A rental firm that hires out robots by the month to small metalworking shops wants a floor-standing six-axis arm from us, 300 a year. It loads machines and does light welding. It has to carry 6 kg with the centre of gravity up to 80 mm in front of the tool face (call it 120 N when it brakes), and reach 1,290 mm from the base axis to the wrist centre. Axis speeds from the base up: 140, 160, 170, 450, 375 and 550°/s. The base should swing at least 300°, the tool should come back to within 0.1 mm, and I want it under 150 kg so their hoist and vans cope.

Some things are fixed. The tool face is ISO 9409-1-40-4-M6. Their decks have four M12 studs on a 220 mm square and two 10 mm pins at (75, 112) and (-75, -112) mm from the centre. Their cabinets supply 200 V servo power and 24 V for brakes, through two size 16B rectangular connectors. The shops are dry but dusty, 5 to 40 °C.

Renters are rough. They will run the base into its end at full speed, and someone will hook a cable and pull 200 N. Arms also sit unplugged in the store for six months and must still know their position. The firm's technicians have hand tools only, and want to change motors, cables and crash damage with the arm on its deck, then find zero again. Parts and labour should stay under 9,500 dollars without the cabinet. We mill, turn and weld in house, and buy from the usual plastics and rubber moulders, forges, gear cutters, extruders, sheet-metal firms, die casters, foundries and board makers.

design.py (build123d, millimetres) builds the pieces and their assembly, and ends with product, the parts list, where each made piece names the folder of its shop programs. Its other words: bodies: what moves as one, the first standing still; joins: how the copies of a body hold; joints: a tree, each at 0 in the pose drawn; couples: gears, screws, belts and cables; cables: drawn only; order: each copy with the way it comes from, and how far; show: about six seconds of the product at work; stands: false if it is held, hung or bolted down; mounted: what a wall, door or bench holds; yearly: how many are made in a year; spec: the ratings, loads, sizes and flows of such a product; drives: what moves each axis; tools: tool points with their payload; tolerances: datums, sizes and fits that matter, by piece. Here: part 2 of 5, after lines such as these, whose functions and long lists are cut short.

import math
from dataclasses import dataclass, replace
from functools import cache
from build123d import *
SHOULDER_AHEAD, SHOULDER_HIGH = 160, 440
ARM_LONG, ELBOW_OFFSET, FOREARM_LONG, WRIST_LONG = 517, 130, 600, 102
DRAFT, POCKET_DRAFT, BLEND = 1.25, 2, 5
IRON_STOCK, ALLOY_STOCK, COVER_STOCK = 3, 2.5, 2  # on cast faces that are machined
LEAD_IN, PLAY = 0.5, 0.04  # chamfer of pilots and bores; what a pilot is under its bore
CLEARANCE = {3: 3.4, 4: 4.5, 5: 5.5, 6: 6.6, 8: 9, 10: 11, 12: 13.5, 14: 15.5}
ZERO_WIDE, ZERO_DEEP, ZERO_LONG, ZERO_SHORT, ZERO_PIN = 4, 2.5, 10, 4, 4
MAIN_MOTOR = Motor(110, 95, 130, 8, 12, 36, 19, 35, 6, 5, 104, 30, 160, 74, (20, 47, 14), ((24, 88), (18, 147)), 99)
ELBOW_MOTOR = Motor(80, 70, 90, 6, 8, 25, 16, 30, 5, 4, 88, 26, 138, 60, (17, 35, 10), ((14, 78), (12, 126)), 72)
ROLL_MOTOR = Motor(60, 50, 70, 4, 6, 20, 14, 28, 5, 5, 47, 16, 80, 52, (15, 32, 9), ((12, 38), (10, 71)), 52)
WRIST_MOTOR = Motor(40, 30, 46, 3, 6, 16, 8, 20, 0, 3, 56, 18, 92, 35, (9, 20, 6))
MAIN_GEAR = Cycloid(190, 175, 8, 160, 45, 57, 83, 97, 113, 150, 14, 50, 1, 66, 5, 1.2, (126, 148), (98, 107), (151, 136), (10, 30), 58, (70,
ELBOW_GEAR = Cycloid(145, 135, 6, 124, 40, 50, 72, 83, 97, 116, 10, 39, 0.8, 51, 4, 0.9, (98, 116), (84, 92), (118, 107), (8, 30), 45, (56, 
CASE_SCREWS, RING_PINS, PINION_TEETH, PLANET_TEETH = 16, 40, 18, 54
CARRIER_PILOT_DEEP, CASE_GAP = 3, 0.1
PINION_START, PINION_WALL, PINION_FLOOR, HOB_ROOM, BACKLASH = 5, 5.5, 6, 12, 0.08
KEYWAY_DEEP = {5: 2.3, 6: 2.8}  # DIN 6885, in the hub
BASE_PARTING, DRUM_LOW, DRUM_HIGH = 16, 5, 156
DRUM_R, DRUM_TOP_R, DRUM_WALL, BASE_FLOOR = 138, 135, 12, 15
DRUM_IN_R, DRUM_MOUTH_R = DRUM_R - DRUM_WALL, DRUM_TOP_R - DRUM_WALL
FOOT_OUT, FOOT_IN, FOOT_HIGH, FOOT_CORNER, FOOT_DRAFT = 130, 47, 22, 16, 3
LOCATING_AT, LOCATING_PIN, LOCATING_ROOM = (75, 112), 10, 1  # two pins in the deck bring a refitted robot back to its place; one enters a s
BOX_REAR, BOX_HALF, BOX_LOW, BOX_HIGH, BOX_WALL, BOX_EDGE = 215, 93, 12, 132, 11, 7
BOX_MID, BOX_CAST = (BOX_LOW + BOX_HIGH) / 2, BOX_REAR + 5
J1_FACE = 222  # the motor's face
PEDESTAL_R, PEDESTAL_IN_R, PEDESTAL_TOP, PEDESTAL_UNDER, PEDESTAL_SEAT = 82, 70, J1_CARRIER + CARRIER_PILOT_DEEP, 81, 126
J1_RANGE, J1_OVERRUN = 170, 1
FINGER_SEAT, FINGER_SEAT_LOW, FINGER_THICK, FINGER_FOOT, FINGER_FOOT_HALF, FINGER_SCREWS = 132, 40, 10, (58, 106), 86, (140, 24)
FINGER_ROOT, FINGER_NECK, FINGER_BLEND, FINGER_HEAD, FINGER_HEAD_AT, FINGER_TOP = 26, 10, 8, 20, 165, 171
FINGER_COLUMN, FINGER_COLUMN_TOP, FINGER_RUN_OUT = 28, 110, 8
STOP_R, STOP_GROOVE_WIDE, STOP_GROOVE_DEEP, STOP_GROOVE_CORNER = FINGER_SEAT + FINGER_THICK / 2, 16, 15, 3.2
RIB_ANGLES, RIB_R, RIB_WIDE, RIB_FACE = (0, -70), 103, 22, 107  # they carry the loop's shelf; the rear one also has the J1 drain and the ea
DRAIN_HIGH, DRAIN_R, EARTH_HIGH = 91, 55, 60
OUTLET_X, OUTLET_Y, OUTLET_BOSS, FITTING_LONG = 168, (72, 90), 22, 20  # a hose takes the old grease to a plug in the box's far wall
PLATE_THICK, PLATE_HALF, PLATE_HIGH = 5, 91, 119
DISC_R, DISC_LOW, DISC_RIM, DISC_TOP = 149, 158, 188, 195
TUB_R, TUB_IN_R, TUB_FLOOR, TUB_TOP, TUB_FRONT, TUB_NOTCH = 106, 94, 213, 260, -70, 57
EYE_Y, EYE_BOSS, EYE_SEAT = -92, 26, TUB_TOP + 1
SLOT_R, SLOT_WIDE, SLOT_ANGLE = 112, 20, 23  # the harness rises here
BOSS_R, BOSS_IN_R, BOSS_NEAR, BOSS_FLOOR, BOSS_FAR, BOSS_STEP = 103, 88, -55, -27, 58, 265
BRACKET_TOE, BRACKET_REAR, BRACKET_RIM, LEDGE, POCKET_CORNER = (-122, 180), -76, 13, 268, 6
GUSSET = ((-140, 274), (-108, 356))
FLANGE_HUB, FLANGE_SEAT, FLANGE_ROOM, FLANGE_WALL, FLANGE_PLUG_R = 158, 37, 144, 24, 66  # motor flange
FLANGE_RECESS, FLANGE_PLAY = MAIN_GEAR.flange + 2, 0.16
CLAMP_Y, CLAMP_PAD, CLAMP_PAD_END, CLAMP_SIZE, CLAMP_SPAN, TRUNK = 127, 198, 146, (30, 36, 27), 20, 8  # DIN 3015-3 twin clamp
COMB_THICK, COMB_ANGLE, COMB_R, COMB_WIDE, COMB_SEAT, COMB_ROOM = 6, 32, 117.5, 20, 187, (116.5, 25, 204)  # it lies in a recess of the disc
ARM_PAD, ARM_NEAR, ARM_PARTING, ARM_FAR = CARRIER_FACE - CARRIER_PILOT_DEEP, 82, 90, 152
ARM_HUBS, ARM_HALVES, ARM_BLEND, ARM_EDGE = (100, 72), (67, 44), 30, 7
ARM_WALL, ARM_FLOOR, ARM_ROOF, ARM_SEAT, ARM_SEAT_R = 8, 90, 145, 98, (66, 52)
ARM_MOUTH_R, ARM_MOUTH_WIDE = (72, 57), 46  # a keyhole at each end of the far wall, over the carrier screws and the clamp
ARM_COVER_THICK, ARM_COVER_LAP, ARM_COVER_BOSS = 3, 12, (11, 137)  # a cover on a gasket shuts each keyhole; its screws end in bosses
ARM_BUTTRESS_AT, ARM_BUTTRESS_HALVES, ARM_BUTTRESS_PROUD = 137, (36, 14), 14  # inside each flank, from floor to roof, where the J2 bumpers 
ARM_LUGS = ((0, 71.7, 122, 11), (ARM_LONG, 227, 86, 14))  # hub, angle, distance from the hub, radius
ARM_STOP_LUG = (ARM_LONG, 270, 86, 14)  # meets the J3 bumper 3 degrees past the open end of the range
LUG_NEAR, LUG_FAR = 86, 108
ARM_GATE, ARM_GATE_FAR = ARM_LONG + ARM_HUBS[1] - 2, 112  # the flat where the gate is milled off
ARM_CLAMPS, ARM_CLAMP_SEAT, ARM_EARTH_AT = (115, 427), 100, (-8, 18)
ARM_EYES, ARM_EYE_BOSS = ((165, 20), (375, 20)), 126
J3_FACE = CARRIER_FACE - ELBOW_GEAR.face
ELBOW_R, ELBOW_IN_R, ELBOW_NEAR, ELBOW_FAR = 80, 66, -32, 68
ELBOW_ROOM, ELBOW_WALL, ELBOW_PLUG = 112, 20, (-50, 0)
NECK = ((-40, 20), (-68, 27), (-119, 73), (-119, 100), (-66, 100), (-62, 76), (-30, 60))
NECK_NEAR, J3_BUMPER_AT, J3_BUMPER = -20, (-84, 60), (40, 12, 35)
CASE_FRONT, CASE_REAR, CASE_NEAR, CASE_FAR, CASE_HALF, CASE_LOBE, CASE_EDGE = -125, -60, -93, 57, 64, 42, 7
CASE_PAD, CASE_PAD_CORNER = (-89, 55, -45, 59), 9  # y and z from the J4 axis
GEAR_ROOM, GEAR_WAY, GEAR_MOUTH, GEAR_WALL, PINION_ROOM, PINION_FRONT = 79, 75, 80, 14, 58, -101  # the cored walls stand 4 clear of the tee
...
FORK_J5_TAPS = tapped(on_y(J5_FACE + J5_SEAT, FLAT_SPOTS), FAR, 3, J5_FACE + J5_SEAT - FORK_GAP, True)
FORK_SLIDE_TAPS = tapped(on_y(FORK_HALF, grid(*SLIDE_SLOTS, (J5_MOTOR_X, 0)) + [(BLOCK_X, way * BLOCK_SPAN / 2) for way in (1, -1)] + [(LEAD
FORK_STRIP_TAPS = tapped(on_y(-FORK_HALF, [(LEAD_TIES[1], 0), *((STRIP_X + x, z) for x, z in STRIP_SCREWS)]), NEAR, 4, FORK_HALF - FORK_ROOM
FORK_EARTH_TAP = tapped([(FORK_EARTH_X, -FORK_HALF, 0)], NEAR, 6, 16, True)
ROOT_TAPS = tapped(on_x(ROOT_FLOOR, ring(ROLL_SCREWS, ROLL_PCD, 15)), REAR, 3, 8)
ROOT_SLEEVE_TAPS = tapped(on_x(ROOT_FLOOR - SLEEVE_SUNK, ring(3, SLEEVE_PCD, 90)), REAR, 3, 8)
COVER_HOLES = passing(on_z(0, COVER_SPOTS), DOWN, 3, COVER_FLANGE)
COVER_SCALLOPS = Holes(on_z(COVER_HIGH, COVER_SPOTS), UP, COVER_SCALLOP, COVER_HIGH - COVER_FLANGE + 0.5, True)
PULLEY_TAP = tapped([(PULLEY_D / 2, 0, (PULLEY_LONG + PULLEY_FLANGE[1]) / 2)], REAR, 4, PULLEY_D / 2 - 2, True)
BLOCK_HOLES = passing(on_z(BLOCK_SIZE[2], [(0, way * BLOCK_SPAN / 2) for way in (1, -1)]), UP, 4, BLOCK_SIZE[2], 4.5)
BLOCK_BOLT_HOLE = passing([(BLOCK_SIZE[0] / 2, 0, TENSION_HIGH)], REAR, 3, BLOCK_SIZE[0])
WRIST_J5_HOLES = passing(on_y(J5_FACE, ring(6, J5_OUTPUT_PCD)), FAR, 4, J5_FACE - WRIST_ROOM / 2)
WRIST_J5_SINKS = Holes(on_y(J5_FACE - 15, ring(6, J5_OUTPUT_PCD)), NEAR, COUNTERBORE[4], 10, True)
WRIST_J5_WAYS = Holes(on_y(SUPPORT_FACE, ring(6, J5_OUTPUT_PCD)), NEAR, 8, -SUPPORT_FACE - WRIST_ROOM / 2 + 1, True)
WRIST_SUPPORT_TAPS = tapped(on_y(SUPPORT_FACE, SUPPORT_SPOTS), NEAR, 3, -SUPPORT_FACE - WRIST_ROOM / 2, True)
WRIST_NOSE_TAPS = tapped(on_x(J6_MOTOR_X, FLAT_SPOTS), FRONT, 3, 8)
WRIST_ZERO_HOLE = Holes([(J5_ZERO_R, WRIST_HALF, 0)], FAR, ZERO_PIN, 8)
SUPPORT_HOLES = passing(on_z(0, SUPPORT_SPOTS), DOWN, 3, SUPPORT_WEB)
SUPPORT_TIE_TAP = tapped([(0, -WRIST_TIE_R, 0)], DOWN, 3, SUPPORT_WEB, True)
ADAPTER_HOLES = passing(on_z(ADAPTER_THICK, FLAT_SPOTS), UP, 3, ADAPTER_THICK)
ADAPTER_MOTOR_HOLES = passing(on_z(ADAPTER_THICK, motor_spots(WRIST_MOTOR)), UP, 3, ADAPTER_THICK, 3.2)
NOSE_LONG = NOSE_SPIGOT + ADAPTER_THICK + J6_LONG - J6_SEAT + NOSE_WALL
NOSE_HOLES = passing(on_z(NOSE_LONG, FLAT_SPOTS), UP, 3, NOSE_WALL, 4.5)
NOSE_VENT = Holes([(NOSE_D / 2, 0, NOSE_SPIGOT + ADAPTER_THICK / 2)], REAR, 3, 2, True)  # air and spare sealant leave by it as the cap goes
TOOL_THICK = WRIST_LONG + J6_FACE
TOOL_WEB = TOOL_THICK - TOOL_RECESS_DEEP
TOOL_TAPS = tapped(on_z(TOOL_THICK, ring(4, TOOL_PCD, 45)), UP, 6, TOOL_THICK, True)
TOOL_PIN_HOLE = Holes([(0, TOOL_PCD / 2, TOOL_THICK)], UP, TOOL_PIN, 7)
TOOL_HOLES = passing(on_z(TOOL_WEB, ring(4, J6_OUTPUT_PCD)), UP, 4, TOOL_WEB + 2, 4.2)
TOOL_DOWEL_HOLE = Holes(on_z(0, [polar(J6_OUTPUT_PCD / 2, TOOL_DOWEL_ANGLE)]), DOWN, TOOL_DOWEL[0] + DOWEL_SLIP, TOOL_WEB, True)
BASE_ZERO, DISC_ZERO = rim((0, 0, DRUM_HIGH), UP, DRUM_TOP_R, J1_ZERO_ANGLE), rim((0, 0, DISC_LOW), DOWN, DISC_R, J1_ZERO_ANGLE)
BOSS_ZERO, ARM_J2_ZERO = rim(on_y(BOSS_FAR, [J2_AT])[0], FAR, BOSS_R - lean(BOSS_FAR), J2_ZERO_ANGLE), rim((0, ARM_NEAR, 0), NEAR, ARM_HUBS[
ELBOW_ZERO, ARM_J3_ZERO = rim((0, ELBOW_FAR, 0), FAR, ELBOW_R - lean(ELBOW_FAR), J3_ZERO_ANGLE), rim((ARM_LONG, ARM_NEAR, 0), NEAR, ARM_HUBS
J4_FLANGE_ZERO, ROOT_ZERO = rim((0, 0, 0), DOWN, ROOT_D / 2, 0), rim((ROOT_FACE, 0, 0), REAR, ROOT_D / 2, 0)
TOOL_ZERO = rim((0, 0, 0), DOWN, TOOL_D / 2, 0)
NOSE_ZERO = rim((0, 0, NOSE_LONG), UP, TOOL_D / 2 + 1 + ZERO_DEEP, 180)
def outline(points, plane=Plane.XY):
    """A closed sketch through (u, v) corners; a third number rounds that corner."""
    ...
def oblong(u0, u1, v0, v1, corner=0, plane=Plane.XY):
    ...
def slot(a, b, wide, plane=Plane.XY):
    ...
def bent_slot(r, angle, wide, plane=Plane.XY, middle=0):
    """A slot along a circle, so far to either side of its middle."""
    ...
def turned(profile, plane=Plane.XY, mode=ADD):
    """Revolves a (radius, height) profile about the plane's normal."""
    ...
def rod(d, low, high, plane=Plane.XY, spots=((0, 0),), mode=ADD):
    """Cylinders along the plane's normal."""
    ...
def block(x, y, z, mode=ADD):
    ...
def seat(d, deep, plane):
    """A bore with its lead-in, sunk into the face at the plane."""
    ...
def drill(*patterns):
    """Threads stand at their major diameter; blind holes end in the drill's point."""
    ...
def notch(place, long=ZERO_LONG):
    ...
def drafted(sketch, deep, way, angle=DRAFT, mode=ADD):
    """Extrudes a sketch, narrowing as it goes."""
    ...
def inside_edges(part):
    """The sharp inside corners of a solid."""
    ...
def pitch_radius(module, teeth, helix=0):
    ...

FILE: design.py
def gear_outline(module, teeth, plane=Plane.XY, helix=0, backlash=BACKLASH):
    """Involute teeth, one of them on +x; the module and the 20 degrees are the hob's."""
    pitch_r = pitch_radius(module, teeth, helix)
    pressure = math.atan(math.tan(math.radians(20)) / math.cos(math.radians(helix)))
    base_r, tip_r, root_r = pitch_r * math.cos(pressure), pitch_r + module, pitch_r - 1.25 * module
    involute = lambda r: math.tan(a := math.acos(min(base_r / r, 1))) - a
    half = lambda r: math.degrees(math.pi / (2 * teeth) - backlash / (4 * pitch_r) + involute(pitch_r) - involute(r))
    foot_r = max(base_r, root_r)
    with BuildSketch(plane) as sketch:
        with BuildLine():
            for k in range(teeth):
                at, step = 360 * k / teeth, 360 / teeth
                for way in (-1, 1):
                    ThreePointArc(*[polar(r, at + way * half(r)) for r in (foot_r, pitch_r, tip_r)])
                    if foot_r > root_r:
                        Line(polar(root_r, at + way * half(foot_r)), polar(foot_r, at + way * half(foot_r)))
                Line(polar(tip_r, at - half(tip_r)), polar(tip_r, at + half(tip_r)))
                Line(polar(root_r, at + half(foot_r)), polar(root_r, at + step - half(foot_r)))
        make_face()
    return sketch.sketch


# ---------------------------------------------------------------- Base: ductile iron, parted through the feet
def foot_plan(z):
    return outline([(FOOT_IN, FOOT_IN, 45), (FOOT_OUT, FOOT_IN, FOOT_CORNER), (FOOT_OUT, FOOT_OUT, FOOT_CORNER), (FOOT_IN, FOOT_OUT, FOOT_CORNER)], Plane.XY.offset(z))


def box_mouth(x):
    return oblong(BOX_WALL + 2 - BOX_HALF, BOX_HALF - BOX_WALL - 2, BOX_LOW + BOX_WALL, BOX_HIGH - BOX_WALL, 8, Plane.YZ.offset(x))


@cache
def base_body():
    top, rear = DRUM_HIGH + IRON_STOCK, BOX_CAST
    with BuildPart() as box:
        plan = oblong(60, rear, -BOX_HALF, BOX_HALF, 0, Plane.XY.offset(BASE_PARTING))
        drafted(plan, BOX_HIGH - BASE_PARTING, UP)
        drafted(plan, BASE_PARTING - BOX_LOW, DOWN, 10)
        fillet(box.edges().group_by(Axis.Z)[-1].filter_by(Axis.X), BOX_EDGE)
    with BuildPart() as foot:
        drafted(foot_plan(BASE_PARTING), FOOT_HIGH - BASE_PARTING, UP, FOOT_DRAFT)
        drafted(foot_plan(BASE_PARTING), BASE_PARTING + IRON_STOCK, DOWN, FOOT_DRAFT)
        fillet(foot.edges().group_by(Axis.Z)[-1], 4)
    with BuildPart() as columns:  # they carry the J1 stop
        high = FINGER_COLUMN_TOP - BASE_PARTING
        half, face = FINGER_COLUMN / 2 + lean(high), FINGER_SEAT + IRON_STOCK + lean(high)
        plans = [oblong(x - half, x + half, FOOT_IN, face, BLEND, Plane.XY.offset(BASE_PARTING)) for x, _ in FINGER_SPOTS[:2]]
        for plan in plans:
            drafted(plan, high, UP)
        fillet(columns.edges().group_by(Axis.Z)[-1], 2)
        turned([(0, BASE_PARTING), (DRUM_R, BASE_PARTING), (DRUM_TOP_R, top), (0, top)])
        fillet(inside_edges(columns.part), 3)
        for plan in plans:
            drafted(plan, BASE_PARTING - DRUM_LOW - 3, DOWN, 3)
    with BuildPart() as body:
        turned([(0, DRUM_LOW), (DRUM_R - 0.5, DRUM_LOW, 3), (DRUM_R, BASE_PARTING), (DRUM_TOP_R, top), (0, top)])
        add(box.part)
        with PolarLocations(0, 4):
            add(foot.part)
        fillet(inside_edges(body.part), BLEND)
        add(columns.part)
    return body.part


@cache
def pedestal_room():
    """Open to the floor, for the carrier screws of J1"""
    under = PEDESTAL_UNDER - IRON_STOCK
    with BuildPart() as room:
        turned([(0, DRUM_LOW), (PEDESTAL_IN_R + 3, DRUM_LOW), (PEDESTAL_IN_R, under, 5), (0, under)])
    return room.part


@cache
def base_room():
    """The ring-shaped room for the harness loop, and the cable box"""
    top, pedestal = DRUM_HIGH + IRON_STOCK + 1, PEDESTAL_TOP + IRON_STOCK
    with BuildPart() as standing:
        turned([(0, BASE_FLOOR - 5), (PEDESTAL_R + 2, BASE_FLOOR - 5), (PEDESTAL_R, pedestal), (0, pedestal)])
        for angle in RIB_ANGLES:
            drafted(slot(polar(60, angle), polar(RIB_R, angle), RIB_WIDE, Plane.XY.offset(BASE_FLOOR - 5)), pedestal - BASE_FLOOR + 5, UP)
        fillet(inside_edges(standing.part), 4)
        rod(2 * DRUM_R, 0, BASE_FLOOR)
        fillet(inside_edges(standing.part), 3)
    with BuildPart() as room:
        turned([(0, BASE_FLOOR), (DRUM_IN_R, BASE_FLOOR, BLEND), (DRUM_MOUTH_R, top), (0, top)])
        add(standing.part, mode=CUT)
        with BuildPart(mode=Mode.PRIVATE) as box:
            extrude(box_mouth(BOX_REAR + 10), 70 - BOX_REAR - 10)
            rod(2 * DRUM_IN_R - 10, 0, top, mode=CUT)
            rod(OUTLET_BOSS, -OUTLET_Y[1], -OUTLET_Y[0], side(0), [(OUTLET_X, DRAIN_HIGH)], CUT)
        add(box.part)
    return room.part


def make_base():
    with BuildPart() as base:
        add(base_body())
        add([base_room(), pedestal_room()], mode=CUT)
        block((-200, 300), (-200, 200), (-10, 0), CUT)
        block((-200, 300), (-200, 200), (DRUM_HIGH, 200), CUT)
        block((BOX_REAR, 300), (-200, 200), (0, 200), CUT)
        run_out = FINGER_SEAT + FINGER_RUN_OUT, FINGER_SEAT_LOW - FINGER_RUN_OUT
        extrude(outline([(FINGER_SEAT, 200), (FINGER_SEAT, FINGER_SEAT_LOW), run_out, (run_out[0], 200)], Plane.YZ), 200, both=True, mode=CUT)
        rod(2 * RIB_R + RIB_WIDE + 2, PEDESTAL_TOP, DRUM_HIGH, mode=CUT)
        seat(MAIN_GEAR.carrier, CARRIER_PILOT_DEEP, Plane.XY.offset(PEDESTAL_TOP))
        rod(PEDESTAL_SEAT, 0, PEDESTAL_UNDER, mode=CUT)
        u, v, half = *LOCATING_AT, LOCATING_PIN / 2
        extrude(oblong(-half - LOCATING_ROOM, half + LOCATING_ROOM, -half, half, 3, facing((-u, -v, 0), UP, (u, v, 0))), BASE_LOCATING_HOLE.depth, dir=UP, mode=CUT)
        drill(ANCHOR_HOLES, ANCHOR_SEATS, BASE_LOCATING_HOLE, BASE_CARRIER_HOLES, BASE_DOWEL_HOLE, BASE_FINGER_TAPS, BASE_SHELF_TAPS, BASE_TIE_TAP, BASE_PLATE_TAPS, BASE_GAUGE_TAP)
        drill(BASE_DRAIN_HOLE, BASE_DRAIN_SEAT, BASE_DRAIN_TAP, BASE_OUTLET_SEAT, BASE_OUTLET_TAP, BASE_EARTH_SEAT, BASE_EARTH_TAP)
        notch(BASE_ZERO)
    return base.part


# ---------------------------------------------------------------- Turret: ductile iron, parted through J1, square to J2
def bracket_outline(inset):
    """The shoulder boss with the front edge that runs down from it to the disc."""
    reach = math.dist(BRACKET_TOE, J2_AT)
    normal = math.degrees(math.atan2(BRACKET_TOE[1] - J2_AT[1], BRACKET_TOE[0] - J2_AT[0]) - math.acos(BOSS_R / reach))
    touch, toe = polar(BOSS_R - inset, normal, J2_AT), polar(-inset, normal, BRACKET_TOE)
    front = lambda z: (toe[0] + (touch[0] - toe[0]) * (z - toe[1]) / (touch[1] - toe[1]), z)
    return touch, front


def bracket_profile(y=0):
    touch, front = bracket_outline(0)
    with BuildSketch(side(y)) as profile:
        add(outline([touch, front(DISC_RIM - 12), (BRACKET_REAR, DISC_RIM - 12), (BRACKET_REAR, SHOULDER_HIGH), J2_AT]))
        with Locations(J2_AT):
            Circle(BOSS_R)
        fillet(profile.vertices().sort_by_distance((BRACKET_REAR, SHOULDER_HIGH - 60))[0], 20)
    return profile.sketch


def web_pocket():
    """The corners of the pocket behind the web"""
    rim_front = bracket_outline(BRACKET_RIM)[1]
    return [rim_front(305), rim_front(222), (-112, 222), (-107, 305)]


@cache
def turret_body():
    in_touch, in_front = bracket_outline(BOSS_R - BOSS_IN_R)
    rim_front = bracket_outline(BRACKET_RIM)[1]
    far = BOSS_FAR + IRON_STOCK
    with BuildSketch(side(BOSS_NEAR - 1)) as recess:
        add(outline([in_touch, (*in_front(GUSSET[0][1]), 5), (*GUSSET[0], 5), (GUSSET[1][0] + 8, GUSSET[1][1] + 20), J2_AT]))
        with Locations(J2_AT):
            Circle(BOSS_IN_R)
        fillet(recess.vertices().sort_by_distance(GUSSET[1])[0], 10)
    with BuildPart() as bracket:
        drafted(bracket_profile(), -BOSS_NEAR, NEAR)
        drafted(bracket_profile(), far, FAR)
        fillet(bracket.edges().group_by(Axis.Y)[0], 4)
        fillet(bracket.edges().group_by(Axis.Y)[-1], IRON_STOCK)
    with BuildPart() as body:
        low = DISC_LOW - IRON_STOCK
        turned([(0, low - 5), (DISC_R, low - 5), (DISC_R, DISC_RIM, 4), (TUB_R, DISC_TOP, 8), (TUB_R, TUB_TOP, 4), (0, TUB_TOP)])
        extrude(outline([(-160, low), (0, low - lean(160, 1)), (160, low), (160, 300), (-160, 300)], Plane.YZ), 160, both=True, mode=KEEP)
        add(bracket.part)
        fillet(inside_edges(body.part), BLEND)
        drafted(outline([(-24, DISC_RIM - 8), (24, DISC_RIM - 8), (18, CLAMP_PAD + 4, 3), (-18, CLAMP_PAD + 4, 3)], side(TUB_R - 12)), CLAMP_PAD_END - TUB_R + 12, FAR)
        rod(EYE_BOSS, TUB_TOP - 10, EYE_SEAT + IRON_STOCK, spots=[(0, EYE_Y)])
        with BuildPart(mode=Mode.PRIVATE) as pocket:
            drafted(recess.sketch, BOSS_FLOOR - BOSS_NEAR + 1, FAR, POCKET_DRAFT)
            fillet(pocket.edges().group_by(Axis.Y)[-1], 3)
        add(pocket.part, mode=CUT)
        # The pocket under the ledge; and one behind the web
        for corners, y, deep, way in (([rim_front(LEDGE - 6), rim_front(DISC_TOP + 16), (-TUB_R - 6, LEDGE - 6)], BOSS_NEAR - 1, 8, FAR),
                                      (web_pocket(), far + 1, 60, NEAR)):
            with BuildPart(mode=Mode.PRIVATE) as pocket:
                drafted(outline([(*corner, POCKET_CORNER) for corner in corners], side(y)), deep, way, POCKET_DRAFT)
                fillet(pocket.edges().group_by(Axis.Y)[-1 if way == FAR else 0], 3)
            add(pocket.part, mode=CUT)
    return body.part


@cache
def turret_rooms():
    """The J1 bore with the tub round the motor and the harness slot; the J2 bore"""
    hub, recess = FLANGE_HUB / 2 - IRON_STOCK, FLANGE_RECESS / 2 - IRON_STOCK
    with BuildPart() as tub:
        turned([(0, TUB_FLOOR), (TUB_IN_R, TUB_FLOOR, 4), (TUB_IN_R, TUB_TOP + 2), (0, TUB_TOP + 2)])
        block((-200, TUB_FRONT), (-200, 200), (0, 300), CUT)
        rod(EYE_BOSS, 0, 300, spots=[(0, EYE_Y)], mode=CUT)
        extrude(oblong(-TUB_NOTCH, TUB_NOTCH, TUB_FLOOR, TUB_TOP + 10, 4, Plane.YZ.offset(60)), TUB_R - 56, dir=REAR)
        block((0, 140), (-80, 80), (TUB_TOP + 2, 300), CUT)
        turned([(0, DISC_LOW - 8), (recess, DISC_LOW - 8), (recess, J1_SEAT - IRON_STOCK, 4), (hub, J1_SEAT - IRON_STOCK), (hub, J1_FACE), (0, J1_FACE)])
        extrude(bent_slot(SLOT_R, SLOT_ANGLE, SLOT_WIDE, Plane.XY.offset(DISC_LOW - 8)), TUB_FLOOR - DISC_LOW + 12, dir=UP)
        extrude(bent_slot(COMB_ROOM[0], COMB_ANGLE, COMB_ROOM[1], Plane.XY.offset(COMB_SEAT)), COMB_ROOM[2] - COMB_SEAT, dir=UP)
    with BuildPart() as bore:
        turned([(0, BOSS_FLOOR - 1), (hub, BOSS_FLOOR - 1), (hub, J2_SEAT + IRON_STOCK), (recess - 1, J2_SEAT + IRON_STOCK, 4), (recess + 1, BOSS_FAR + 5), (0, BOSS_FAR + 5)], facing(on_y(0, [J2_AT])[0], FAR))
    return tub.part, bore.part


def stop_groove(corner=STOP_GROOVE_CORNER):
    """Each end lies flat against the head of the J1 stop"""
    spare = 180 - J1_RANGE - J1_OVERRUN
    apex = (0, -FINGER_HEAD / 2 / math.sin(math.radians(spare)))
    with BuildSketch(Plane.XY.offset(DISC_LOW)) as groove:
        Circle(STOP_R + STOP_GROOVE_WIDE / 2)
        Circle(STOP_R - STOP_GROOVE_WIDE / 2, mode=CUT)
        add(outline([apex, *(polar(DISC_R, way * spare - 90, apex) for way in (1, -1))]), mode=CUT)
        fillet(groove.vertices().filter_by_position(Axis.Y, -DISC_R, apex[1]), corner)
    return groove.sketch


def make_turret():
    j2 = facing(on_y(0, [J2_AT])[0], FAR)
    with BuildPart() as turret:
        add(turret_body())
        add(turret_rooms(), mode=CUT)
        block((-200, 200), (-200, 200), (100, DISC_LOW), CUT)
        rod(FLANGE_RECESS, 100, J1_SEAT, mode=CUT)
        seat(FLANGE_HUB, FLANGE_SEAT + 2, facing((0, 0, J1_SEAT), DOWN))
        block((-300, -40), (BOSS_FAR, 70), (BOSS_STEP, 600), CUT)
        rod(FLANGE_RECESS, J2_SEAT, 70, j2, mode=CUT)
        seat(FLANGE_HUB, J2_SEAT - BOSS_FLOOR + 1, j2.offset(J2_SEAT))
        block((-30, 30), (TUB_R + 2, 160), (CLAMP_PAD, 210), CUT)
        block((-20, 20), (-120, EYE_Y + EYE_BOSS / 2), (EYE_SEAT, 270), CUT)
        extrude(stop_groove(), STOP_GROOVE_DEEP, dir=UP, mode=CUT)
        drill(J1_CASE_TAPS, J2_CASE_TAPS, COMB_TAPS, EYE_TAP, TURRET_CLAMP_TAP, STOP_TAPS, STOP_DOWEL_HOLES)
        notch(DISC_ZERO)
        notch(BOSS_ZERO)
    return turret.part


# ---------------------------------------------------------------- Upper arm: A356, a closed box on one core
def arm_outline(inset, y):
    with BuildSketch(side(y)) as sketch:
        add(outline([(x, way * (arm_half(x) - inset)) for x, way in ((0, -1), (ARM_LONG, -1), (ARM_LONG, 1), (0, 1))]))
        for x, r in zip((0, ARM_LONG), ARM_HUBS):
            with Locations((x, 0)):
                Circle(r - inset)
        fillet([v for v in sketch.vertices() if 20 < v.X < ARM_LONG - 20 and abs(v.Y) > 1], ARM_BLEND + inset)
    return sketch.sketch


def keyhole(k, lap=0, plane=Plane.XY):
    """The keyhole at J2 or at J3, about that axis, and so much larger all round."""
    _, r, reach = KEYHOLES[k]
    half = ARM_MOUTH_WIDE / 2 + lap
    with BuildSketch(plane) as sketch:
        Circle(r + lap)
        add(slot((0, 0), (reach, 0), 2 * half))
        fillet([v for v in sketch.vertices() if abs(abs(v.Y) - half) < 0.01 and abs(v.X) < r + lap], ARM_BLEND - lap)
    return sketch.sketch


def arm_mouths(y):
    """The two keyholes in the far wall, which also carry the core"""
    return [keyhole(k, 0, facing((hub, y, 0), NEAR)) for k, (hub, *_) in enumerate(KEYHOLES)]


def arm_room_outline():
    (foot, crest), flank = ARM_BUTTRESS_HALVES, lambda x: arm_half(x) - ARM_WALL
    corners = [(ARM_BUTTRESS_AT + u, flank(ARM_BUTTRESS_AT + u) - proud) for u, proud in ((-foot, -1), (-crest, ARM_BUTTRESS_PROUD), (crest, ARM_BUTTRESS_PROUD), (foot, -1))]
    with BuildSketch(side(ARM_FLOOR)) as sketch:
        add(side(0).to_local_coords(arm_outline(ARM_WALL, 0)))
        for way in (1, -1):
            add(outline([(x, way * z) for x, z in corners]), mode=CUT)
        fillet(sketch.vertices().filter_by_position(Axis.X, corners[0][0], corners[-1][0]), 2 * BLEND)
    return sketch.sketch


@cache
def arm_room():
    """The inside of the box, with the seats of the carrier screws and the bosses of clamps, eyes and cover screws"""
    with BuildPart() as bosses:
        for x, r in zip((0, ARM_LONG), ARM_HUBS):
            turned([(0, ARM_FLOOR - 1), (r + 3, ARM_FLOOR - 1), (r - 5, ARM_SEAT + ALLOY_STOCK, 6), (0, ARM_SEAT + ALLOY_STOCK)], facing((x, 0, 0), FAR))
        for x in ARM_CLAMPS:
            turned([(0, ARM_FLOOR - 1), (13, ARM_FLOOR - 1), (11, ARM_CLAMP_SEAT + ALLOY_STOCK), (0, ARM_CLAMP_SEAT + ALLOY_STOCK)], facing((x, 0, 0), FAR))
        for at in on_y(0, ARM_EYES):
            turned([(0, ARM_EYE_BOSS), (10, ARM_EYE_BOSS, 2), (12, ARM_ROOF + 1), (0, ARM_ROOF + 1)], facing(at, FAR))
        for at in on_y(0, [(x, z) for x, _, z in ARM_COVER_TAPS.at]):
            r, end = ARM_COVER_BOSS[0] / 2, ARM_COVER_BOSS[1]
            turned([(0, end), (r - 0.5, end, 2), (r, ARM_ROOF + 1), (0, ARM_ROOF + 1)], facing(at, FAR))
    with BuildPart() as room:
        drafted(arm_room_outline(), ARM_ROOF - ARM_FLOOR, FAR)
        fillet(room.edges().group_by(Axis.Y)[0] + room.edges().group_by(Axis.Y)[-1], 4)
        add(bosses.part, mode=CUT)
        for mouth in arm_mouths(ARM_ROOF - 1):
            extrude(mouth, ARM_FAR + ALLOY_STOCK - ARM_ROOF + 2, dir=FAR)
    return room.part


@cache
def arm_body():
    with BuildPart() as body:
        drafted(arm_outline(0, ARM_PARTING), ARM_PARTING - ARM_NEAR, NEAR)
        drafted(arm_outline(0, ARM_PARTING), ARM_FAR + ALLOY_STOCK - ARM_PARTING, FAR)
        fillet(body.edges().group_by(Axis.Y)[0], ARM_EDGE)
        fillet(body.edges().group_by(Axis.Y)[-1], ARM_EDGE)
        for x, gear in zip((0, ARM_LONG), (MAIN_GEAR, ELBOW_GEAR)):
            pad = gear.carrier / 2 + 3
            turned([(0, ARM_PAD - ALLOY_STOCK), (pad, ARM_PAD - ALLOY_STOCK), (pad + 0.5, ARM_NEAR + 1), (0, ARM_NEAR + 1)], facing((x, 0, 0), FAR))
        for x, angle, reach, r in (*ARM_LUGS, ARM_STOP_LUG):
            with BuildPart(mode=Mode.PRIVATE) as lug:
                plan = slot(polar(reach - 30, angle, (x, 0)), polar(reach, angle, (x, 0)), 2 * r, side(ARM_PARTING))
                drafted(plan, ARM_PARTING - LUG_NEAR, NEAR, 2)
                drafted(plan, LUG_FAR - ARM_PARTING, FAR, 2)
                fillet(lug.edges().group_by(Axis.Y)[0] + lug.edges().group_by(Axis.Y)[-1], 3)
            add(lug.part)
        fillet(inside_edges(body.part), 2.5)
    return body.part


def make_upper_arm():
    with BuildPart() as arm:
        add(arm_body())
        add(arm_room(), mode=CUT)
        block((-150, 650), (60, ARM_PAD), (-150, 150), CUT)
        block((-150, 650), (ARM_FAR, 170), (-150, 150), CUT)
        block((ARM_GATE, 650), (60, ARM_GATE_FAR), (-30, 30), CUT)
        for x, gear, r in zip((0, ARM_LONG), (MAIN_GEAR, ELBOW_GEAR), ARM_SEAT_R):
            seat(gear.carrier, CARRIER_PILOT_DEEP, facing((x, ARM_PAD, 0), NEAR))
            rod(2 * r + 3, ARM_SEAT, ARM_SEAT + 5, facing((x, 0, 0), FAR), mode=CUT)
        drill(ARM_CLAMP_SEATS, ARM_J2_HOLES, ARM_J3_HOLES, *ARM_DOWEL_HOLES, ARM_PLUG_TAPS, ARM_CLAMP_TAPS, ARM_EYE_TAPS, ARM_COVER_TAPS, ARM_EARTH_TAP, ARM_LUG_HOLE)
        notch(ARM_J2_ZERO)
        notch(ARM_J3_ZERO)
    return arm.part


# ---------------------------------------------------------------- Elbow housing: A356, parted through J4, square to J3
def roofed(near, far, low, high, corner, plane):
    """A rounded oblong about the J4 axis whose top and bottom fall away from the parting."""
    top = [(near, high - lean(-near), corner), (0, high), (far, high - lean(far), corner)]
    bottom = [(far, low + lean(far), corner), (0, low), (near, low + lean(-near), corner)]
    return outline([(y, ELBOW_OFFSET + z, *r) for y, z, *r in top + bottom], plane)


def elbow_profile(y=0):
    with BuildSketch(side(y)) as profile:
        Circle(ELBOW_R)
        add(outline([(*corner, 8) for corner in NECK]))
        fillet([v for v in profile.vertices() if v.Y > 1 and abs(math.hypot(v.X, v.Y) - ELBOW_R) < 0.01], 8)
    return profile.sketch

@cache
def elbow_body():
    far, front, rear = ELBOW_FAR + ALLOY_STOCK, CASE_FRONT + 3, CASE_REAR - 3
    with BuildPart() as case:
        half = [(CASE_FAR, CASE_HALF - lean(CASE_FAR), 14), (0, CASE_HALF, 60), (-46, CASE_HALF - 2, 40), (CASE_NEAR, CASE_LOBE + 4, 14)]
        section = [(y, ELBOW_OFFSET + z, *r) for y, z, *r in half] + [(y, ELBOW_OFFSET - z, *r) for y, z, *r in half[::-1]]
        extrude(outline(section, Plane.YZ.offset(front - 1)), rear - front + 2)
        fillet(case.edges().group_by(Axis.X)[0] + case.edges().group_by(Axis.X)[-1], CASE_EDGE)
        plan = [(front + 2, 70), (front, 0), (front + 1.5, -62, 30), (front + 16, CASE_NEAR - 0.5), (rear - 3, CASE_NEAR - 0.5), (rear, 0), (rear - 2, 70)]
        extrude(outline(plan), 300, mode=KEEP)
        turned([(0, CASE_FRONT - ALLOY_STOCK - 1.5), (ROOT_D / 2 - 0.5, CASE_FRONT - ALLOY_STOCK), (ROOT_D / 2 - 0.5, front + 8), (0, front + 8)], facing(on_x(0, [J4_AT])[0], REAR))
    with BuildPart() as pad:
        extrude(roofed(*CASE_PAD, CASE_PAD_CORNER, Plane.YZ.offset(rear - 8)), 20)
        face = CASE_REAR + ALLOY_STOCK
        extrude(outline([(rear - 9, 70), (rear - 9, -100), (face - 0.5, -100), (face + 1.7, 0), (face, 70)]), 300, mode=KEEP)
    with BuildPart() as body:
        drafted(elbow_profile(), -NECK_NEAR, NEAR, 4)
        drafted(elbow_profile(), far, FAR)
        fillet(body.edges().group_by(Axis.Y)[0], BLEND)
        j3, wall, recess, room = facing((0, 0, 0), FAR), J3_FACE + ELBOW_WALL, ELBOW_GEAR.flange / 2 + 1 - ALLOY_STOCK, ELBOW_ROOM / 2
        turned([(0, ELBOW_NEAR), (ELBOW_R - lean(-ELBOW_NEAR), ELBOW_NEAR, 6), (ELBOW_R, 0), (0, 0)], j3)
        add([case.part, pad.part])
        turned([(0, ELBOW_NEAR - 1), (ELBOW_IN_R + 1, ELBOW_NEAR - 1), (ELBOW_IN_R, J3_FACE - ALLOY_STOCK, 3), (0, J3_FACE - ALLOY_STOCK)], j3, CUT)
        turned([(0, wall), (room, wall, 4), (room + 1.5, J3_SEAT + ALLOY_STOCK), (recess - 1.5, J3_SEAT + ALLOY_STOCK, 3), (recess, far + 1), (0, far + 1)], j3, CUT)
    return body.part


@cache
def elbow_room():
    """The room of the J4 gears"""
    wall = CASE_REAR - GEAR_WALL
    with BuildPart() as room:
        turned([(0, PINION_FRONT), (PINION_ROOM / 2, PINION_FRONT, 3), (PINION_ROOM / 2, wall, 2), (0, wall)], facing(on_x(0, [J4_MOTOR_AT])[0], REAR))
        turned([(0, CASE_FRONT - 5), (GEAR_WAY / 2, CASE_FRONT - 5), (GEAR_WAY / 2, PINION_FRONT - 8), (GEAR_ROOM / 2, PINION_FRONT - 4), (GEAR_ROOM / 2, wall, 2), (0, wall)], facing(on_x(0, [J4_AT])[0], REAR))
        rod(ROLL_MOTOR.pilot - 2 * ALLOY_STOCK, wall - 1, CASE_REAR + 5, Plane.YZ, [J4_MOTOR_AT])
    return room.part


def make_elbow_housing():
    j3 = facing((0, 0, 0), FAR)
    with BuildPart() as elbow:
        add(elbow_body())
        add(elbow_room(), mode=CUT)
        block((-150, 100), (ELBOW_FAR, 80), (-100, 200), CUT)
        rod(ELBOW_GEAR.flange + 2, J3_SEAT, 80, j3, mode=CUT)
        seat(ELBOW_GEAR.pilot, ELBOW_GEAR.seat - ELBOW_GEAR.back + CASE_GAP, j3.offset(J3_SEAT))
        rod(2 * ELBOW_IN_R - 8, ELBOW_NEAR, J3_FACE, j3, mode=CUT)
        seat(ELBOW_MOTOR.pilot, ELBOW_WALL + 1, facing((0, J3_FACE, 0), NEAR))
        block((-140, CASE_FRONT), (-100, 100), (60, 200), CUT)
        seat(GEAR_MOUTH, J4_FLANGE_PILOT + 2, facing(on_x(CASE_FRONT, [J4_AT])[0], FRONT))
        block((CASE_REAR, CASE_REAR + 6), (-100, 100), (ELBOW_OFFSET + CASE_PAD[2] - 1, 200), CUT)
        seat(ROLL_MOTOR.pilot, GEAR_WALL + 1, facing(on_x(CASE_REAR, [J4_MOTOR_AT])[0], REAR))
        seat(*SLEEVE_SEAL, facing(on_x(CASE_REAR, [J4_AT])[0], REAR))
        rod(SLEEVE_D + 2, CASE_REAR - GEAR_WALL - 1, CASE_REAR, Plane.YZ, [J4_AT], CUT)
        drill(J3_CASE_TAPS, J3_MOTOR_TAPS, J3_PLUG_TAP, J3_BUMPER_TAP, J4_TIE_HOLES, J4_TIE_SINKS, J4_MOTOR_TAPS, CAP_TAPS, JUNCTION_TAPS, ELBOW_EARTH_TAPS)
        drill(SLEEVE_TIE_TAP, ELBOW_BRACKET_TAPS, ELBOW_DOWEL_HOLE, J4_PLUG_SEATS, J4_PLUG_TAPS)
        notch(ELBOW_ZERO)
    return elbow.part


# ---------------------------------------------------------------- Forearm: A356, parted through J4 and J5
def octagon(x, wide, high, flat, inset=0):
    wide, high, flat = wide - inset, high - inset, flat - 0.4 * inset
    upper = [(wide, 0), (wide - lean(flat, 2), flat, 6), (flat, high, 6), (-flat, high, 6), (lean(flat, 2) - wide, flat, 6)]
    return outline(upper + [(-y, -z, *r) for y, z, *r in upper], Plane.YZ.offset(x))


def fork_notch(back=0):
    """The side view of the gap that the wrist swings in."""
    tip, mouth = FORK_NOTCH[0] - 3 + back, FORK_NOTCH[1] + back
    over = lambda z: tip + (mouth - tip) * z / FORK_R
    return [(over(60), -60), (tip, 0, 10), (over(60), 60)]


@cache
def forearm_body():
    half = FORK_HALF + ALLOY_STOCK
    with BuildPart() as gap:
        extrude(outline([(-60, 60), (-60, -60), *fork_notch()], side(0)), 50, both=True)
        waist = [(FORK_GAP + lean(61), -61), (FORK_GAP, 0), (FORK_GAP + lean(61), 61)]
        extrude(outline(waist + [(-y, -z) for y, z in waist], Plane.YZ.offset(-70)), 200, mode=KEEP)
    with BuildPart() as body:
        extrude(slot((0, 0), (FORK_LONG, 0), 2 * FORK_R, side(0)), half + 2, both=True)
        flank = [(half, -FORK_R - 1), (half + lean(FORK_R + 1), 0), (half, FORK_R + 1)]
        extrude(outline(flank + [(-y, -z) for y, z in flank], Plane.YZ.offset(-50)), 400, mode=KEEP)
        add(gap.part, mode=CUT)
        loft([octagon(*row) for row in TUBE], ruled=True)
        fillet(inside_edges(body.part), 4)
        start, end = TUBE[-1][0], ROOT_FACE + ALLOY_STOCK
        turned([(0, start - 8), (ROOT_D / 2 - 14, start - 8), (ROOT_D / 2, start + 1, 4), (ROOT_D / 2, end), (0, end + 1.5)], Plane.YZ)
    return body.part


@cache
def forearm_room():
    """The room of the J5 motor and the wrist leads, with its windows"""
    high, wall = FORK_R - FORK_WALL, ROOT_FLOOR - ROOT_WALL
    with BuildPart() as room:
        extrude(outline([*fork_notch(8), (FORK_LONG + 4, 60), (FORK_LONG + 30, 0, 40), (FORK_LONG + 4, -60)], side(0)), 50, both=True)
        extrude(oblong(-FORK_ROOM, FORK_ROOM, -high, high, 11, Plane.YZ), 300, mode=KEEP)
        loft([octagon(FORK_LONG, *TUBE[1][1:], 8), octagon(wall - 3, *TUBE[-1][1:], 6.5)])
        for start, end, half, way in FORK_WINDOWS:
            extrude(oblong(start, end, -half, half, 6, side(0)), FORK_HALF + 5, dir=(0, way, 0))
        floor, recess = ROOT_FLOOR + ALLOY_STOCK, ROLL_D / 2 - ALLOY_STOCK
        turned([(0, wall - 5), (ROOT_BORE / 2, wall - 5), (ROOT_BORE / 2, floor), (recess, floor, 3), (recess, ROOT_FACE + 5), (0, ROOT_FACE + 5)], Plane.YZ)
    return room.part


def make_forearm():
    with BuildPart() as forearm:
        add(forearm_body())
        add(forearm_room(), mode=CUT)
        for way in (1, -1):
            block((-60, FORK_LONG + 60), (way * FORK_HALF, way * 70), (-60, 60), CUT)
        block((ROOT_FACE, 500), (-70, 70), (-70, 70), CUT)
        seat(ROLL_D, ROOT_FACE - ROOT_FLOOR, Plane.YZ.offset(ROOT_FACE))
        rod(SLEEVE_FLANGE[0], ROOT_FLOOR - SLEEVE_SUNK, ROOT_FLOOR, Plane.YZ, mode=CUT)
        seat(FLAT_D, FORK_HALF - J5_FACE - J5_SEAT, facing((0, FORK_HALF, 0), FAR))
        rod(FLAT_NOSE + 1, 0, FORK_HALF, facing((0, 0, 0), FAR), mode=CUT)
        seat(*SUPPORT_SEAT, facing((0, -FORK_HALF, 0), NEAR))
        rod(SUPPORT_WAY, 0, FORK_HALF, facing((0, 0, 0), NEAR), mode=CUT)
        drill(FORK_FAR_TAPS, FORK_NEAR_TAPS, FORK_J5_TAPS, FORK_SLIDE_TAPS, FORK_STRIP_TAPS, FORK_EARTH_TAP, FORK_ZERO_HOLE, ROOT_TAPS, ROOT_SLEEVE_TAPS)
        notch(ROOT_ZERO)
    return forearm.part


# ---------------------------------------------------------------- Forearm cover: A356, the same on both sides
def cover_plan(r, z=0):
    return slot((0, 0), (FORK_LONG, 0), 2 * r, Plane.XY.offset(z))


@cache
def cover_room():
    with BuildPart() as hollow:
        inner = COVER_DOME - COVER_WALL + lean(COVER_FLANGE + COVER_STOCK, COVER_SLOPE)
        drafted(cover_plan(inner, -COVER_STOCK), COVER_HIGH - COVER_WALL + COVER_STOCK, UP, COVER_SLOPE)
        fillet(hollow.edges().group_by(Axis.Z)[-1], COVER_EDGE - COVER_WALL)
    return hollow.part


@cache
def cover_body():
    with BuildPart() as body:
        drafted(cover_plan(FORK_R, -COVER_STOCK), COVER_FLANGE + COVER_STOCK, UP, 2)
        drafted(cover_plan(COVER_DOME, COVER_FLANGE), COVER_HIGH - COVER_FLANGE, UP, COVER_SLOPE)
        fillet(body.edges().group_by(Axis.Z)[-1], COVER_EDGE)
        fillet(body.faces().filter_by(Plane.XY).filter_by_position(Axis.Z, COVER_FLANGE - 0.1, COVER_FLANGE + 0.1)[0].inner_wires()[0].edges(), 3)
    return body.part


def make_forearm_cover():
    with BuildPart() as cover:
        add(cover_body())
        add(cover_room(), mode=CUT)
        block((-60, FORK_LONG + 60), (-60, 60), (-5, 0), CUT)
        drill(COVER_HOLES, COVER_SCALLOPS)
    return cover.part


# ---------------------------------------------------------------- Turned pieces: each is revolved from its (radius, height) profile
def chamfered(corners):
    """A third number chamfers that square corner."""
    points = []
    for before, (r, z, *size), after in zip([corners[-1], *corners], corners, [*corners[1:], corners[0]]):
        for other in (before, after) if size else ():
            run = math.dist((r, z), other[:2])
            points.append((r + (other[0] - r) * size[0] / run, z + (other[1] - z) * size[0] / run))
        if not size:
            points.append((r, z))
    return points


def shaft(d, play=PLAY):
    """The radius of a pilot or shaft that slides into a bore of that size."""
    return (d - play) / 2


def pinion_profile(motor, gear, stock=0):
    """The stock is what the lathe leaves in the socket."""
    bore, sleeve, end = motor.shaft / 2 - stock, motor.shaft / 2 + PINION_WALL, motor.shaft_long + PINION_FLOOR
    tip, neck, hole = gear.module * (PINION_TEETH + 2) / 2, gear.module * (PINION_TEETH - 3) / 2, CLEARANCE[motor.end_screw] / 2
    low, high = gear.gear
    return chamfered([(bore, PINION_START, LEAD_IN), (sleeve, PINION_START, LEAD_IN), (sleeve, end, 1), (tip, end), (tip, low - HOB_ROOM), (neck, low - HOB_ROOM),
                      (neck, low), (tip, low), (tip, high, 0.3), (hole, high), (hole, motor.shaft_long), (bore, motor.shaft_long)])


def gear_tip(teeth):
    return pitch_radius(J4_MODULE, teeth, J4_HELIX) + J4_MODULE


def j4_wheel_profile():
    bore, tip, hub = J4_WHEEL_BORE / 2, gear_tip(J4_WHEEL_TEETH), J4_WHEEL_LONG - J4_GEAR_WIDE
    return chamfered([(bore, 0, C), (J4_WHEEL_HUB / 2, 0, C), (J4_WHEEL_HUB / 2, hub), (tip, hub, C), (tip, J4_WHEEL_LONG, C), (bore, J4_WHEEL_LONG)])


def j4_pinion_profile():
    bore, hub, tip, hole = ROLL_MOTOR.shaft / 2, J4_PINION_HUB / 2, gear_tip(J4_PINION_TEETH), CLEARANCE[ROLL_MOTOR.end_screw] / 2
    low, high = J4_PINION_RIM - J4_GEAR_WIDE, J4_PINION_RIM
    return chamfered([(bore, PINION_START, C), (hub, PINION_START, C), (hub, low), (tip, low, C), (tip, high, C), (hub, high), (hub, J4_PINION_END, C),
                      (hole, J4_PINION_END), (hole, ROLL_MOTOR.shaft_long), (bore, ROLL_MOTOR.shaft_long)])


def sleeve_profile(stock=0):
    bore, flange, tube_r, track_r, track = SLEEVE_BORE / 2, shaft(SLEEVE_FLANGE[0]) + stock, SLEEVE_D / 2 + GRINDING_STOCK, SLEEVE_D / 2 + stock, SLEEVE_LONG - SLEEVE_TRACK
    step = [] if stock else [(tube_r, track), (track_r, track)]
    return chamfered([(bore, 0, 1), (flange, 0, 0.3), (flange, SLEEVE_FLANGE[1]), (tube_r, SLEEVE_FLANGE[1]), *step, (track_r, SLEEVE_LONG, 0.8), (bore, SLEEVE_LONG, C)])


C = LEAD_IN
RECESS_FLOOR = MAIN_GEAR.back - CASE_GAP
MOTOR_FLANGE_PROFILE = chamfered([(MAIN_MOTOR.pilot / 2, 0, C), (shaft(FLANGE_HUB, FLANGE_PLAY), 0, 1), (shaft(FLANGE_HUB, FLANGE_PLAY), FLANGE_SEAT), (MAIN_GEAR.flange / 2, FLANGE_SEAT, 1), (MAIN_GEAR.flange / 2, MAIN_GEAR.seat, C),
                                  (MAIN_GEAR.pilot / 2, MAIN_GEAR.seat, C), (MAIN_GEAR.pilot / 2, RECESS_FLOOR), (FLANGE_ROOM / 2, RECESS_FLOOR), (FLANGE_ROOM / 2, FLANGE_WALL), (MAIN_MOTOR.pilot / 2, FLANGE_WALL)])
J4_FLANGE_PROFILE = chamfered([(ROLL_D / 2 + 1, 0), (ROOT_D / 2, 0, C), (ROOT_D / 2, J4_FLANGE_LONG, C), (shaft(GEAR_MOUTH), J4_FLANGE_LONG), (shaft(GEAR_MOUTH), J4_FLANGE_LONG + J4_FLANGE_PILOT, C),
                               (J4_FLANGE_BORE / 2, J4_FLANGE_LONG + J4_FLANGE_PILOT), (J4_FLANGE_BORE / 2, J4_FLANGE_FLOOR), (ROLL_FIXED_D / 2, J4_FLANGE_FLOOR), (ROLL_FIXED_D / 2, 2.5, C), (ROLL_D / 2 + 1, 2.5)])
SLEEVE_LONG = CASE_REAR - ROLL_FACE + SLEEVE_SUNK
PULLEY_PROFILE = chamfered([(WRIST_MOTOR.shaft / 2, 0, 0.3), (PULLEY_FLANGE[0] / 2, 0, 0.3), (PULLEY_FLANGE[0] / 2, PULLEY_FLANGE[1]), (PULLEY_D / 2, PULLEY_FLANGE[1]), (PULLEY_D / 2, PULLEY_LONG, 0.3), (WRIST_MOTOR.shaft / 2, PULLEY_LONG, 0.3)])
SUPPORT_GROOVE = (SUPPORT_SHOULDER + SUPPORT_BEARING[2], SUPPORT_SHOULDER + SUPPORT_BEARING[2] + SNAP_GROOVE)
JOURNAL_R, SUPPORT_R = SUPPORT_BEARING[0] / 2, shaft(SUPPORT_PILOT, SUPPORT_PLAY)
SUPPORT_PROFILE = chamfered([(LEAD_WAY / 2, 0, 1), (SUPPORT_R, 0, C), (SUPPORT_R, SUPPORT_SHOULDER), (JOURNAL_R, SUPPORT_SHOULDER), (JOURNAL_R, SUPPORT_GROOVE[0]), (SNAP_RING[0] / 2, SUPPORT_GROOVE[0]), (SNAP_RING[0] / 2, SUPPORT_GROOVE[1]),
                             (JOURNAL_R, SUPPORT_GROOVE[1]), (JOURNAL_R, SUPPORT_LONG, C), (SUPPORT_BORE / 2, SUPPORT_LONG, 1), (SUPPORT_BORE / 2, SUPPORT_WEB), (LEAD_WAY / 2, SUPPORT_WEB, C)])
ADAPTER_PROFILE = chamfered([(WRIST_MOTOR.pilot / 2, 0, C), (shaft(FLAT_D), 0, 0.3), (shaft(FLAT_D), ADAPTER_THICK, 0.3), (WRIST_MOTOR.pilot / 2, ADAPTER_THICK, C)])
NOSE_SEAT = NOSE_LONG - NOSE_WALL
NOSE_PROFILE = chamfered([(FLAT_D / 2, 0, 0.3), (NOSE_D / 2, 0), (NOSE_D / 2, NOSE_LONG - 4.5), (TOOL_D / 2 + 2, NOSE_LONG), (FLAT_NOSE / 2 + 0.2, NOSE_LONG), (FLAT_NOSE / 2 + 0.2, NOSE_SEAT, C), (FLAT_D / 2, NOSE_SEAT)])
TOOL_SPIGOT = WRIST_MOTOR.shaft + 1
TOOL_PROFILE = chamfered([(0, -2), (shaft(TOOL_SPIGOT), -2, 0.3), (shaft(TOOL_SPIGOT), 0), (TOOL_D / 2 - 0.01, 0, C), (TOOL_D / 2 - 0.01, TOOL_THICK, C), (TOOL_RECESS / 2, TOOL_THICK, C), (TOOL_RECESS / 2, TOOL_WEB), (0, TOOL_WEB)])


def make_motor_flange():
    """Carries a main motor and the case of its reducer, at J1 and at J2"""
    with BuildPart() as flange:
        turned(MOTOR_FLANGE_PROFILE)
        drill(FLANGE_CASE_HOLES, FLANGE_MOTOR_TAPS, FLANGE_PLUG_TAP)
    return flange.part


def keyway(motor, low, high):
    block((0, motor.shaft / 2 + KEYWAY_DEEP[motor.key]), (-motor.key / 2, motor.key / 2), (low, high), CUT)


def cut_teeth(module, teeth, low, high):
    """Leaves the teeth standing between two heights."""
    with BuildPart(mode=Mode.PRIVATE) as gaps:
        rod(module * (teeth + 2) + 2, low, high)
        extrude(gear_outline(module, teeth, Plane.XY.offset(low)), high - low, dir=UP, mode=CUT)
    add(gaps.part, mode=CUT)


def cut_j4_teeth(teeth, high, helix):
    """Leaves helical teeth standing on the rim that ends at that height; one of them crosses +x halfway."""
    half, twist = J4_GEAR_WIDE / 2, math.degrees(lean(1, helix) / pitch_radius(J4_MODULE, teeth, helix))
    planes = [Plane.XY.offset(high - half + z).rotated((0, 0, twist * z)) for z in (-half - 1, -half / 2, 0, half / 2, half + 1)]
    with BuildPart(mode=Mode.PRIVATE) as gaps:
        rod(2 * gear_tip(teeth) + 2, high - J4_GEAR_WIDE, high)
        loft([gear_outline(J4_MODULE, teeth, plane, helix, J4_BACKLASH) for plane in planes], ruled=True, mode=CUT)
    add(gaps.part, mode=CUT)


def chip_hole(motor):
    """The keyway of a blind bore runs out into this cross hole."""
    return Holes([(motor.shaft / 2 + PINION_WALL, 0, motor.shaft_long - motor.key / 2 - 1)], REAR, motor.key + 1, PINION_WALL + 2, True)


def input_pinion(motor, gear):
    with BuildPart() as pinion:
        turned(pinion_profile(motor, gear))
        cut_teeth(gear.module, PINION_TEETH, *gear.gear)
        drill(chip_hole(motor))
        keyway(motor, PINION_START, chip_hole(motor).at[0][2])
    return pinion.part


def make_main_pinion():
    """First stage of the J1 and J2 reducers"""
    return input_pinion(MAIN_MOTOR, MAIN_GEAR)


def make_elbow_pinion():
    """First stage of the J3 reducer"""
    return input_pinion(ELBOW_MOTOR, ELBOW_GEAR)


def make_j4_flange():
    with BuildPart() as flange:
        turned(J4_FLANGE_PROFILE)
        o_groove(J4_FLANGE_O_RING, J4_FLANGE_LONG, -1)
        drill(J4_FLANGE_HOLES, J4_FLANGE_TAPS, J4_FLANGE_DOWEL_HOLE)
        notch(J4_FLANGE_ZERO)
    return flange.part


def make_j4_wheel():
    """Turns the hollow wave generator of J4"""
    with BuildPart() as wheel:
        turned(j4_wheel_profile())
        cut_j4_teeth(J4_WHEEL_TEETH, J4_WHEEL_LONG, -J4_HELIX)
        drill(J4_WHEEL_HOLES)
    return wheel.part


def make_j4_pinion():
    with BuildPart() as pinion:
        turned(j4_pinion_profile())
        cut_j4_teeth(J4_PINION_TEETH, J4_PINION_RIM, J4_HELIX)
        drill(J4_RUN_OUT_HOLE)
        keyway(ROLL_MOTOR, *J4_KEYWAY)
    return pinion.part


def make_cable_sleeve():
    """Turns with the forearm and keeps the wrist leads off the wave generator"""
    with BuildPart() as sleeve:
        turned(sleeve_profile())
        drill(SLEEVE_HOLES)
    return sleeve.part


def make_pulley():
    """HTD 5M; the two pulleys have their flanges on opposite sides of the belt"""
    wide, deep = PULLEY_GROOVE
    with BuildPart() as pulley:
        turned(PULLEY_PROFILE)
        with BuildSketch(Plane.XY.offset(PULLEY_FLANGE[1])):
            with PolarLocations(PULLEY_D / 2 - deep + wide / 2 + 2, PULLEY_TEETH):
                SlotCenterToCenter(4, wide)
        extrude(amount=PULLEY_LONG, mode=CUT)
        drill(PULLEY_TAP)
    return pulley.part


def make_support_ring():
    """The hollow journal of the J5 support bearing; it turns with the wrist, and carries the tie of the J6 leads"""
    with BuildPart() as support:
        turned(SUPPORT_PROFILE)
        drill(SUPPORT_HOLES, SUPPORT_TIE_TAP)
    return support.part


def make_j6_adapter():
    with BuildPart() as adapter:
        turned(ADAPTER_PROFILE)
        drill(ADAPTER_HOLES, ADAPTER_MOTOR_HOLES)
    return adapter.part


def make_nose_cap():
    """Its bore lines up wrist body, adapter and J6 reducer."""
    with BuildPart() as cap:
        turned(NOSE_PROFILE)
        drill(NOSE_HOLES, NOSE_VENT)
        notch(NOSE_ZERO, ZERO_SHORT)
    return cap.part


def make_tool_flange():
    """ISO 9409-1-40-4-M6."""
    with BuildPart() as flange:
        turned(TOOL_PROFILE)
        drill(TOOL_TAPS, TOOL_PIN_HOLE, TOOL_HOLES, TOOL_DOWEL_HOLE)
        notch(TOOL_ZERO, ZERO_SHORT)
    return flange.part


# ---------------------------------------------------------------- Milled pieces
def wrist_outline(plane):
    with BuildSketch(plane) as sketch:
        Circle(WRIST_R)
        add(oblong(J6_MOTOR_X, 0, -WRIST_HALF, WRIST_HALF))
        fillet(sketch.vertices().filter_by_position(Axis.X, J6_MOTOR_X + 1, 0), WRIST_BLEND)
    return sketch.sketch


def wrist_room(plane):
    return oblong(-WRIST_ROOM / 2, WRIST_ROOM / 2, -WRIST_ROOM / 2, WRIST_ROOM / 2, WRIST_ROOM_CORNER, plane)


def lead_groove(plane):
    return slot((LEAD_GROOVE_Y + LEAD_GROOVE, 0), (LEAD_GROOVE_Y, 0), LEAD_GROOVE, plane)


def make_wrist_body():
    with BuildPart() as wrist:
        extrude(wrist_outline(side(0)), WRIST_HALF, both=True)
        block((J6_MOTOR_X - 1, WRIST_FLAT), (-50, 50), (-50, 50), CUT)
        turned(chamfered([(0, J6_MOTOR_X), (shaft(FLAT_D, NOSE_PLAY), J6_MOTOR_X, LEAD_IN), (shaft(FLAT_D, NOSE_PLAY), WRIST_STEP), (NOSE_D / 2, WRIST_STEP), (NOSE_D / 2, WRIST_FLAT), (0, WRIST_FLAT)]), Plane.YZ)
        extrude(wrist_room(Plane.YZ.offset(J6_MOTOR_X)), WRIST_ROOM_END - J6_MOTOR_X, dir=REAR, mode=CUT)
        extrude(lead_groove(Plane.YZ.offset(J6_MOTOR_X)), LEAD_GROOVE_LONG, dir=REAR, mode=CUT)
        seat(FLAT_OUTPUT, WRIST_HALF - J5_FACE, facing((0, WRIST_HALF, 0), FAR))
        seat(SUPPORT_PILOT, SUPPORT_SUNK, facing((0, -WRIST_HALF, 0), NEAR))
        rod(LEAD_WAY, 0, WRIST_HALF, facing((0, 0, 0), NEAR), mode=CUT)
        drill(WRIST_J5_HOLES, WRIST_J5_SINKS, WRIST_J5_WAYS, WRIST_SUPPORT_TAPS, WRIST_NOSE_TAPS, WRIST_ZERO_HOLE)
    return wrist.part


def cap_outline(plane=Plane.XY):
    return oblong(CAP_NEAR, *CASE_PAD[1:], CAP_CORNER, plane)


def cap_room(plane=Plane.XY):
    with BuildSketch(plane) as sketch:
        add(oblong(CAP_NEAR + CAP_WALL, CASE_PAD[1] - CAP_FAR_WALL, CASE_PAD[2] + CAP_WALL, CASE_PAD[3] - CAP_WALL))
        with Locations(*CAP_SPOTS):
            Circle(CAP_CORNER - 1, mode=CUT)
        corners = [v for v in sketch.vertices() if min(math.dist((v.X, v.Y), spot) for spot in CAP_SPOTS) > CAP_CORNER]
        fillet(corners, 5.2)
        fillet([v for v in sketch.vertices() if any(abs(math.dist((v.X, v.Y), spot) - CAP_CORNER + 1) < 0.01 for spot in CAP_SPOTS)], 5.2)
    return sketch.sketch

def cap_notches():
    """Seen on the sealing face: one through the near wall for the leads of J3 and J4, one through the far wall for the trunks."""
    half = CAP_NOTCH[0] / 2
    return (CAP_NEAR, CAP_NEAR + CAP_WALL, CAP_LEAD_Z - half, CAP_LEAD_Z + half), (CASE_PAD[1] - CAP_FAR_WALL, CASE_PAD[1], CAP_TRUNK_Z - half, CAP_TRUNK_Z + half)


def make_junction_cap():
    """Covers the junction of the upper harness behind the J4 bore; its x and y lie along the elbow's y and z."""
    with BuildPart() as cap:
        extrude(cap_outline(), CAP_HIGH, dir=UP)
        chamfer(cap.edges().group_by(Axis.Z)[-1], 2)
        extrude(cap_room(), CAP_HIGH - CAP_WALL, dir=UP, mode=CUT)
        for inner, outer, low, high in cap_notches():
            block((inner - 3, outer + 3), (low, high), (0, CAP_NOTCH[1]), CUT)
        drill(CAP_HOLES)
    return cap.part


def make_tension_block():
    """Its bolt draws the J5 motor away from the wrist"""
    with BuildPart() as tensioner:
        Box(*BLOCK_SIZE, align=(Align.CENTER, Align.CENTER, Align.MIN))
        drill(BLOCK_HOLES, BLOCK_BOLT_HOLE)
    return tensioner.part


# ---------------------------------------------------------------- Cut from sheet
def pierce(d, spots):
    with Locations(*spots):
        Circle(d / 2, mode=CUT)


def flat_piece(sketch, thick, *patterns):
    with BuildPart() as piece:
        extrude(sketch, thick, dir=UP)
        drill(*patterns)
    return piece.part


def square_bend(face, thick, high, half, middle=0):
    """Bends a sheet that lies on z = 0 upward, on a radius of its thickness; the flange's outer face stands at x = face."""
    start = face - 2 * thick - 1
    extrude(outline([(start, 0), (face, 0, 2 * thick), (face, high), (face - thick, high), (face - thick, thick, thick), (start, thick)], side(middle)), half, both=True)


def plate_outline():
    return oblong(-PLATE_HALF, PLATE_HALF, -PLATE_HIGH / 2, PLATE_HIGH / 2, 8)
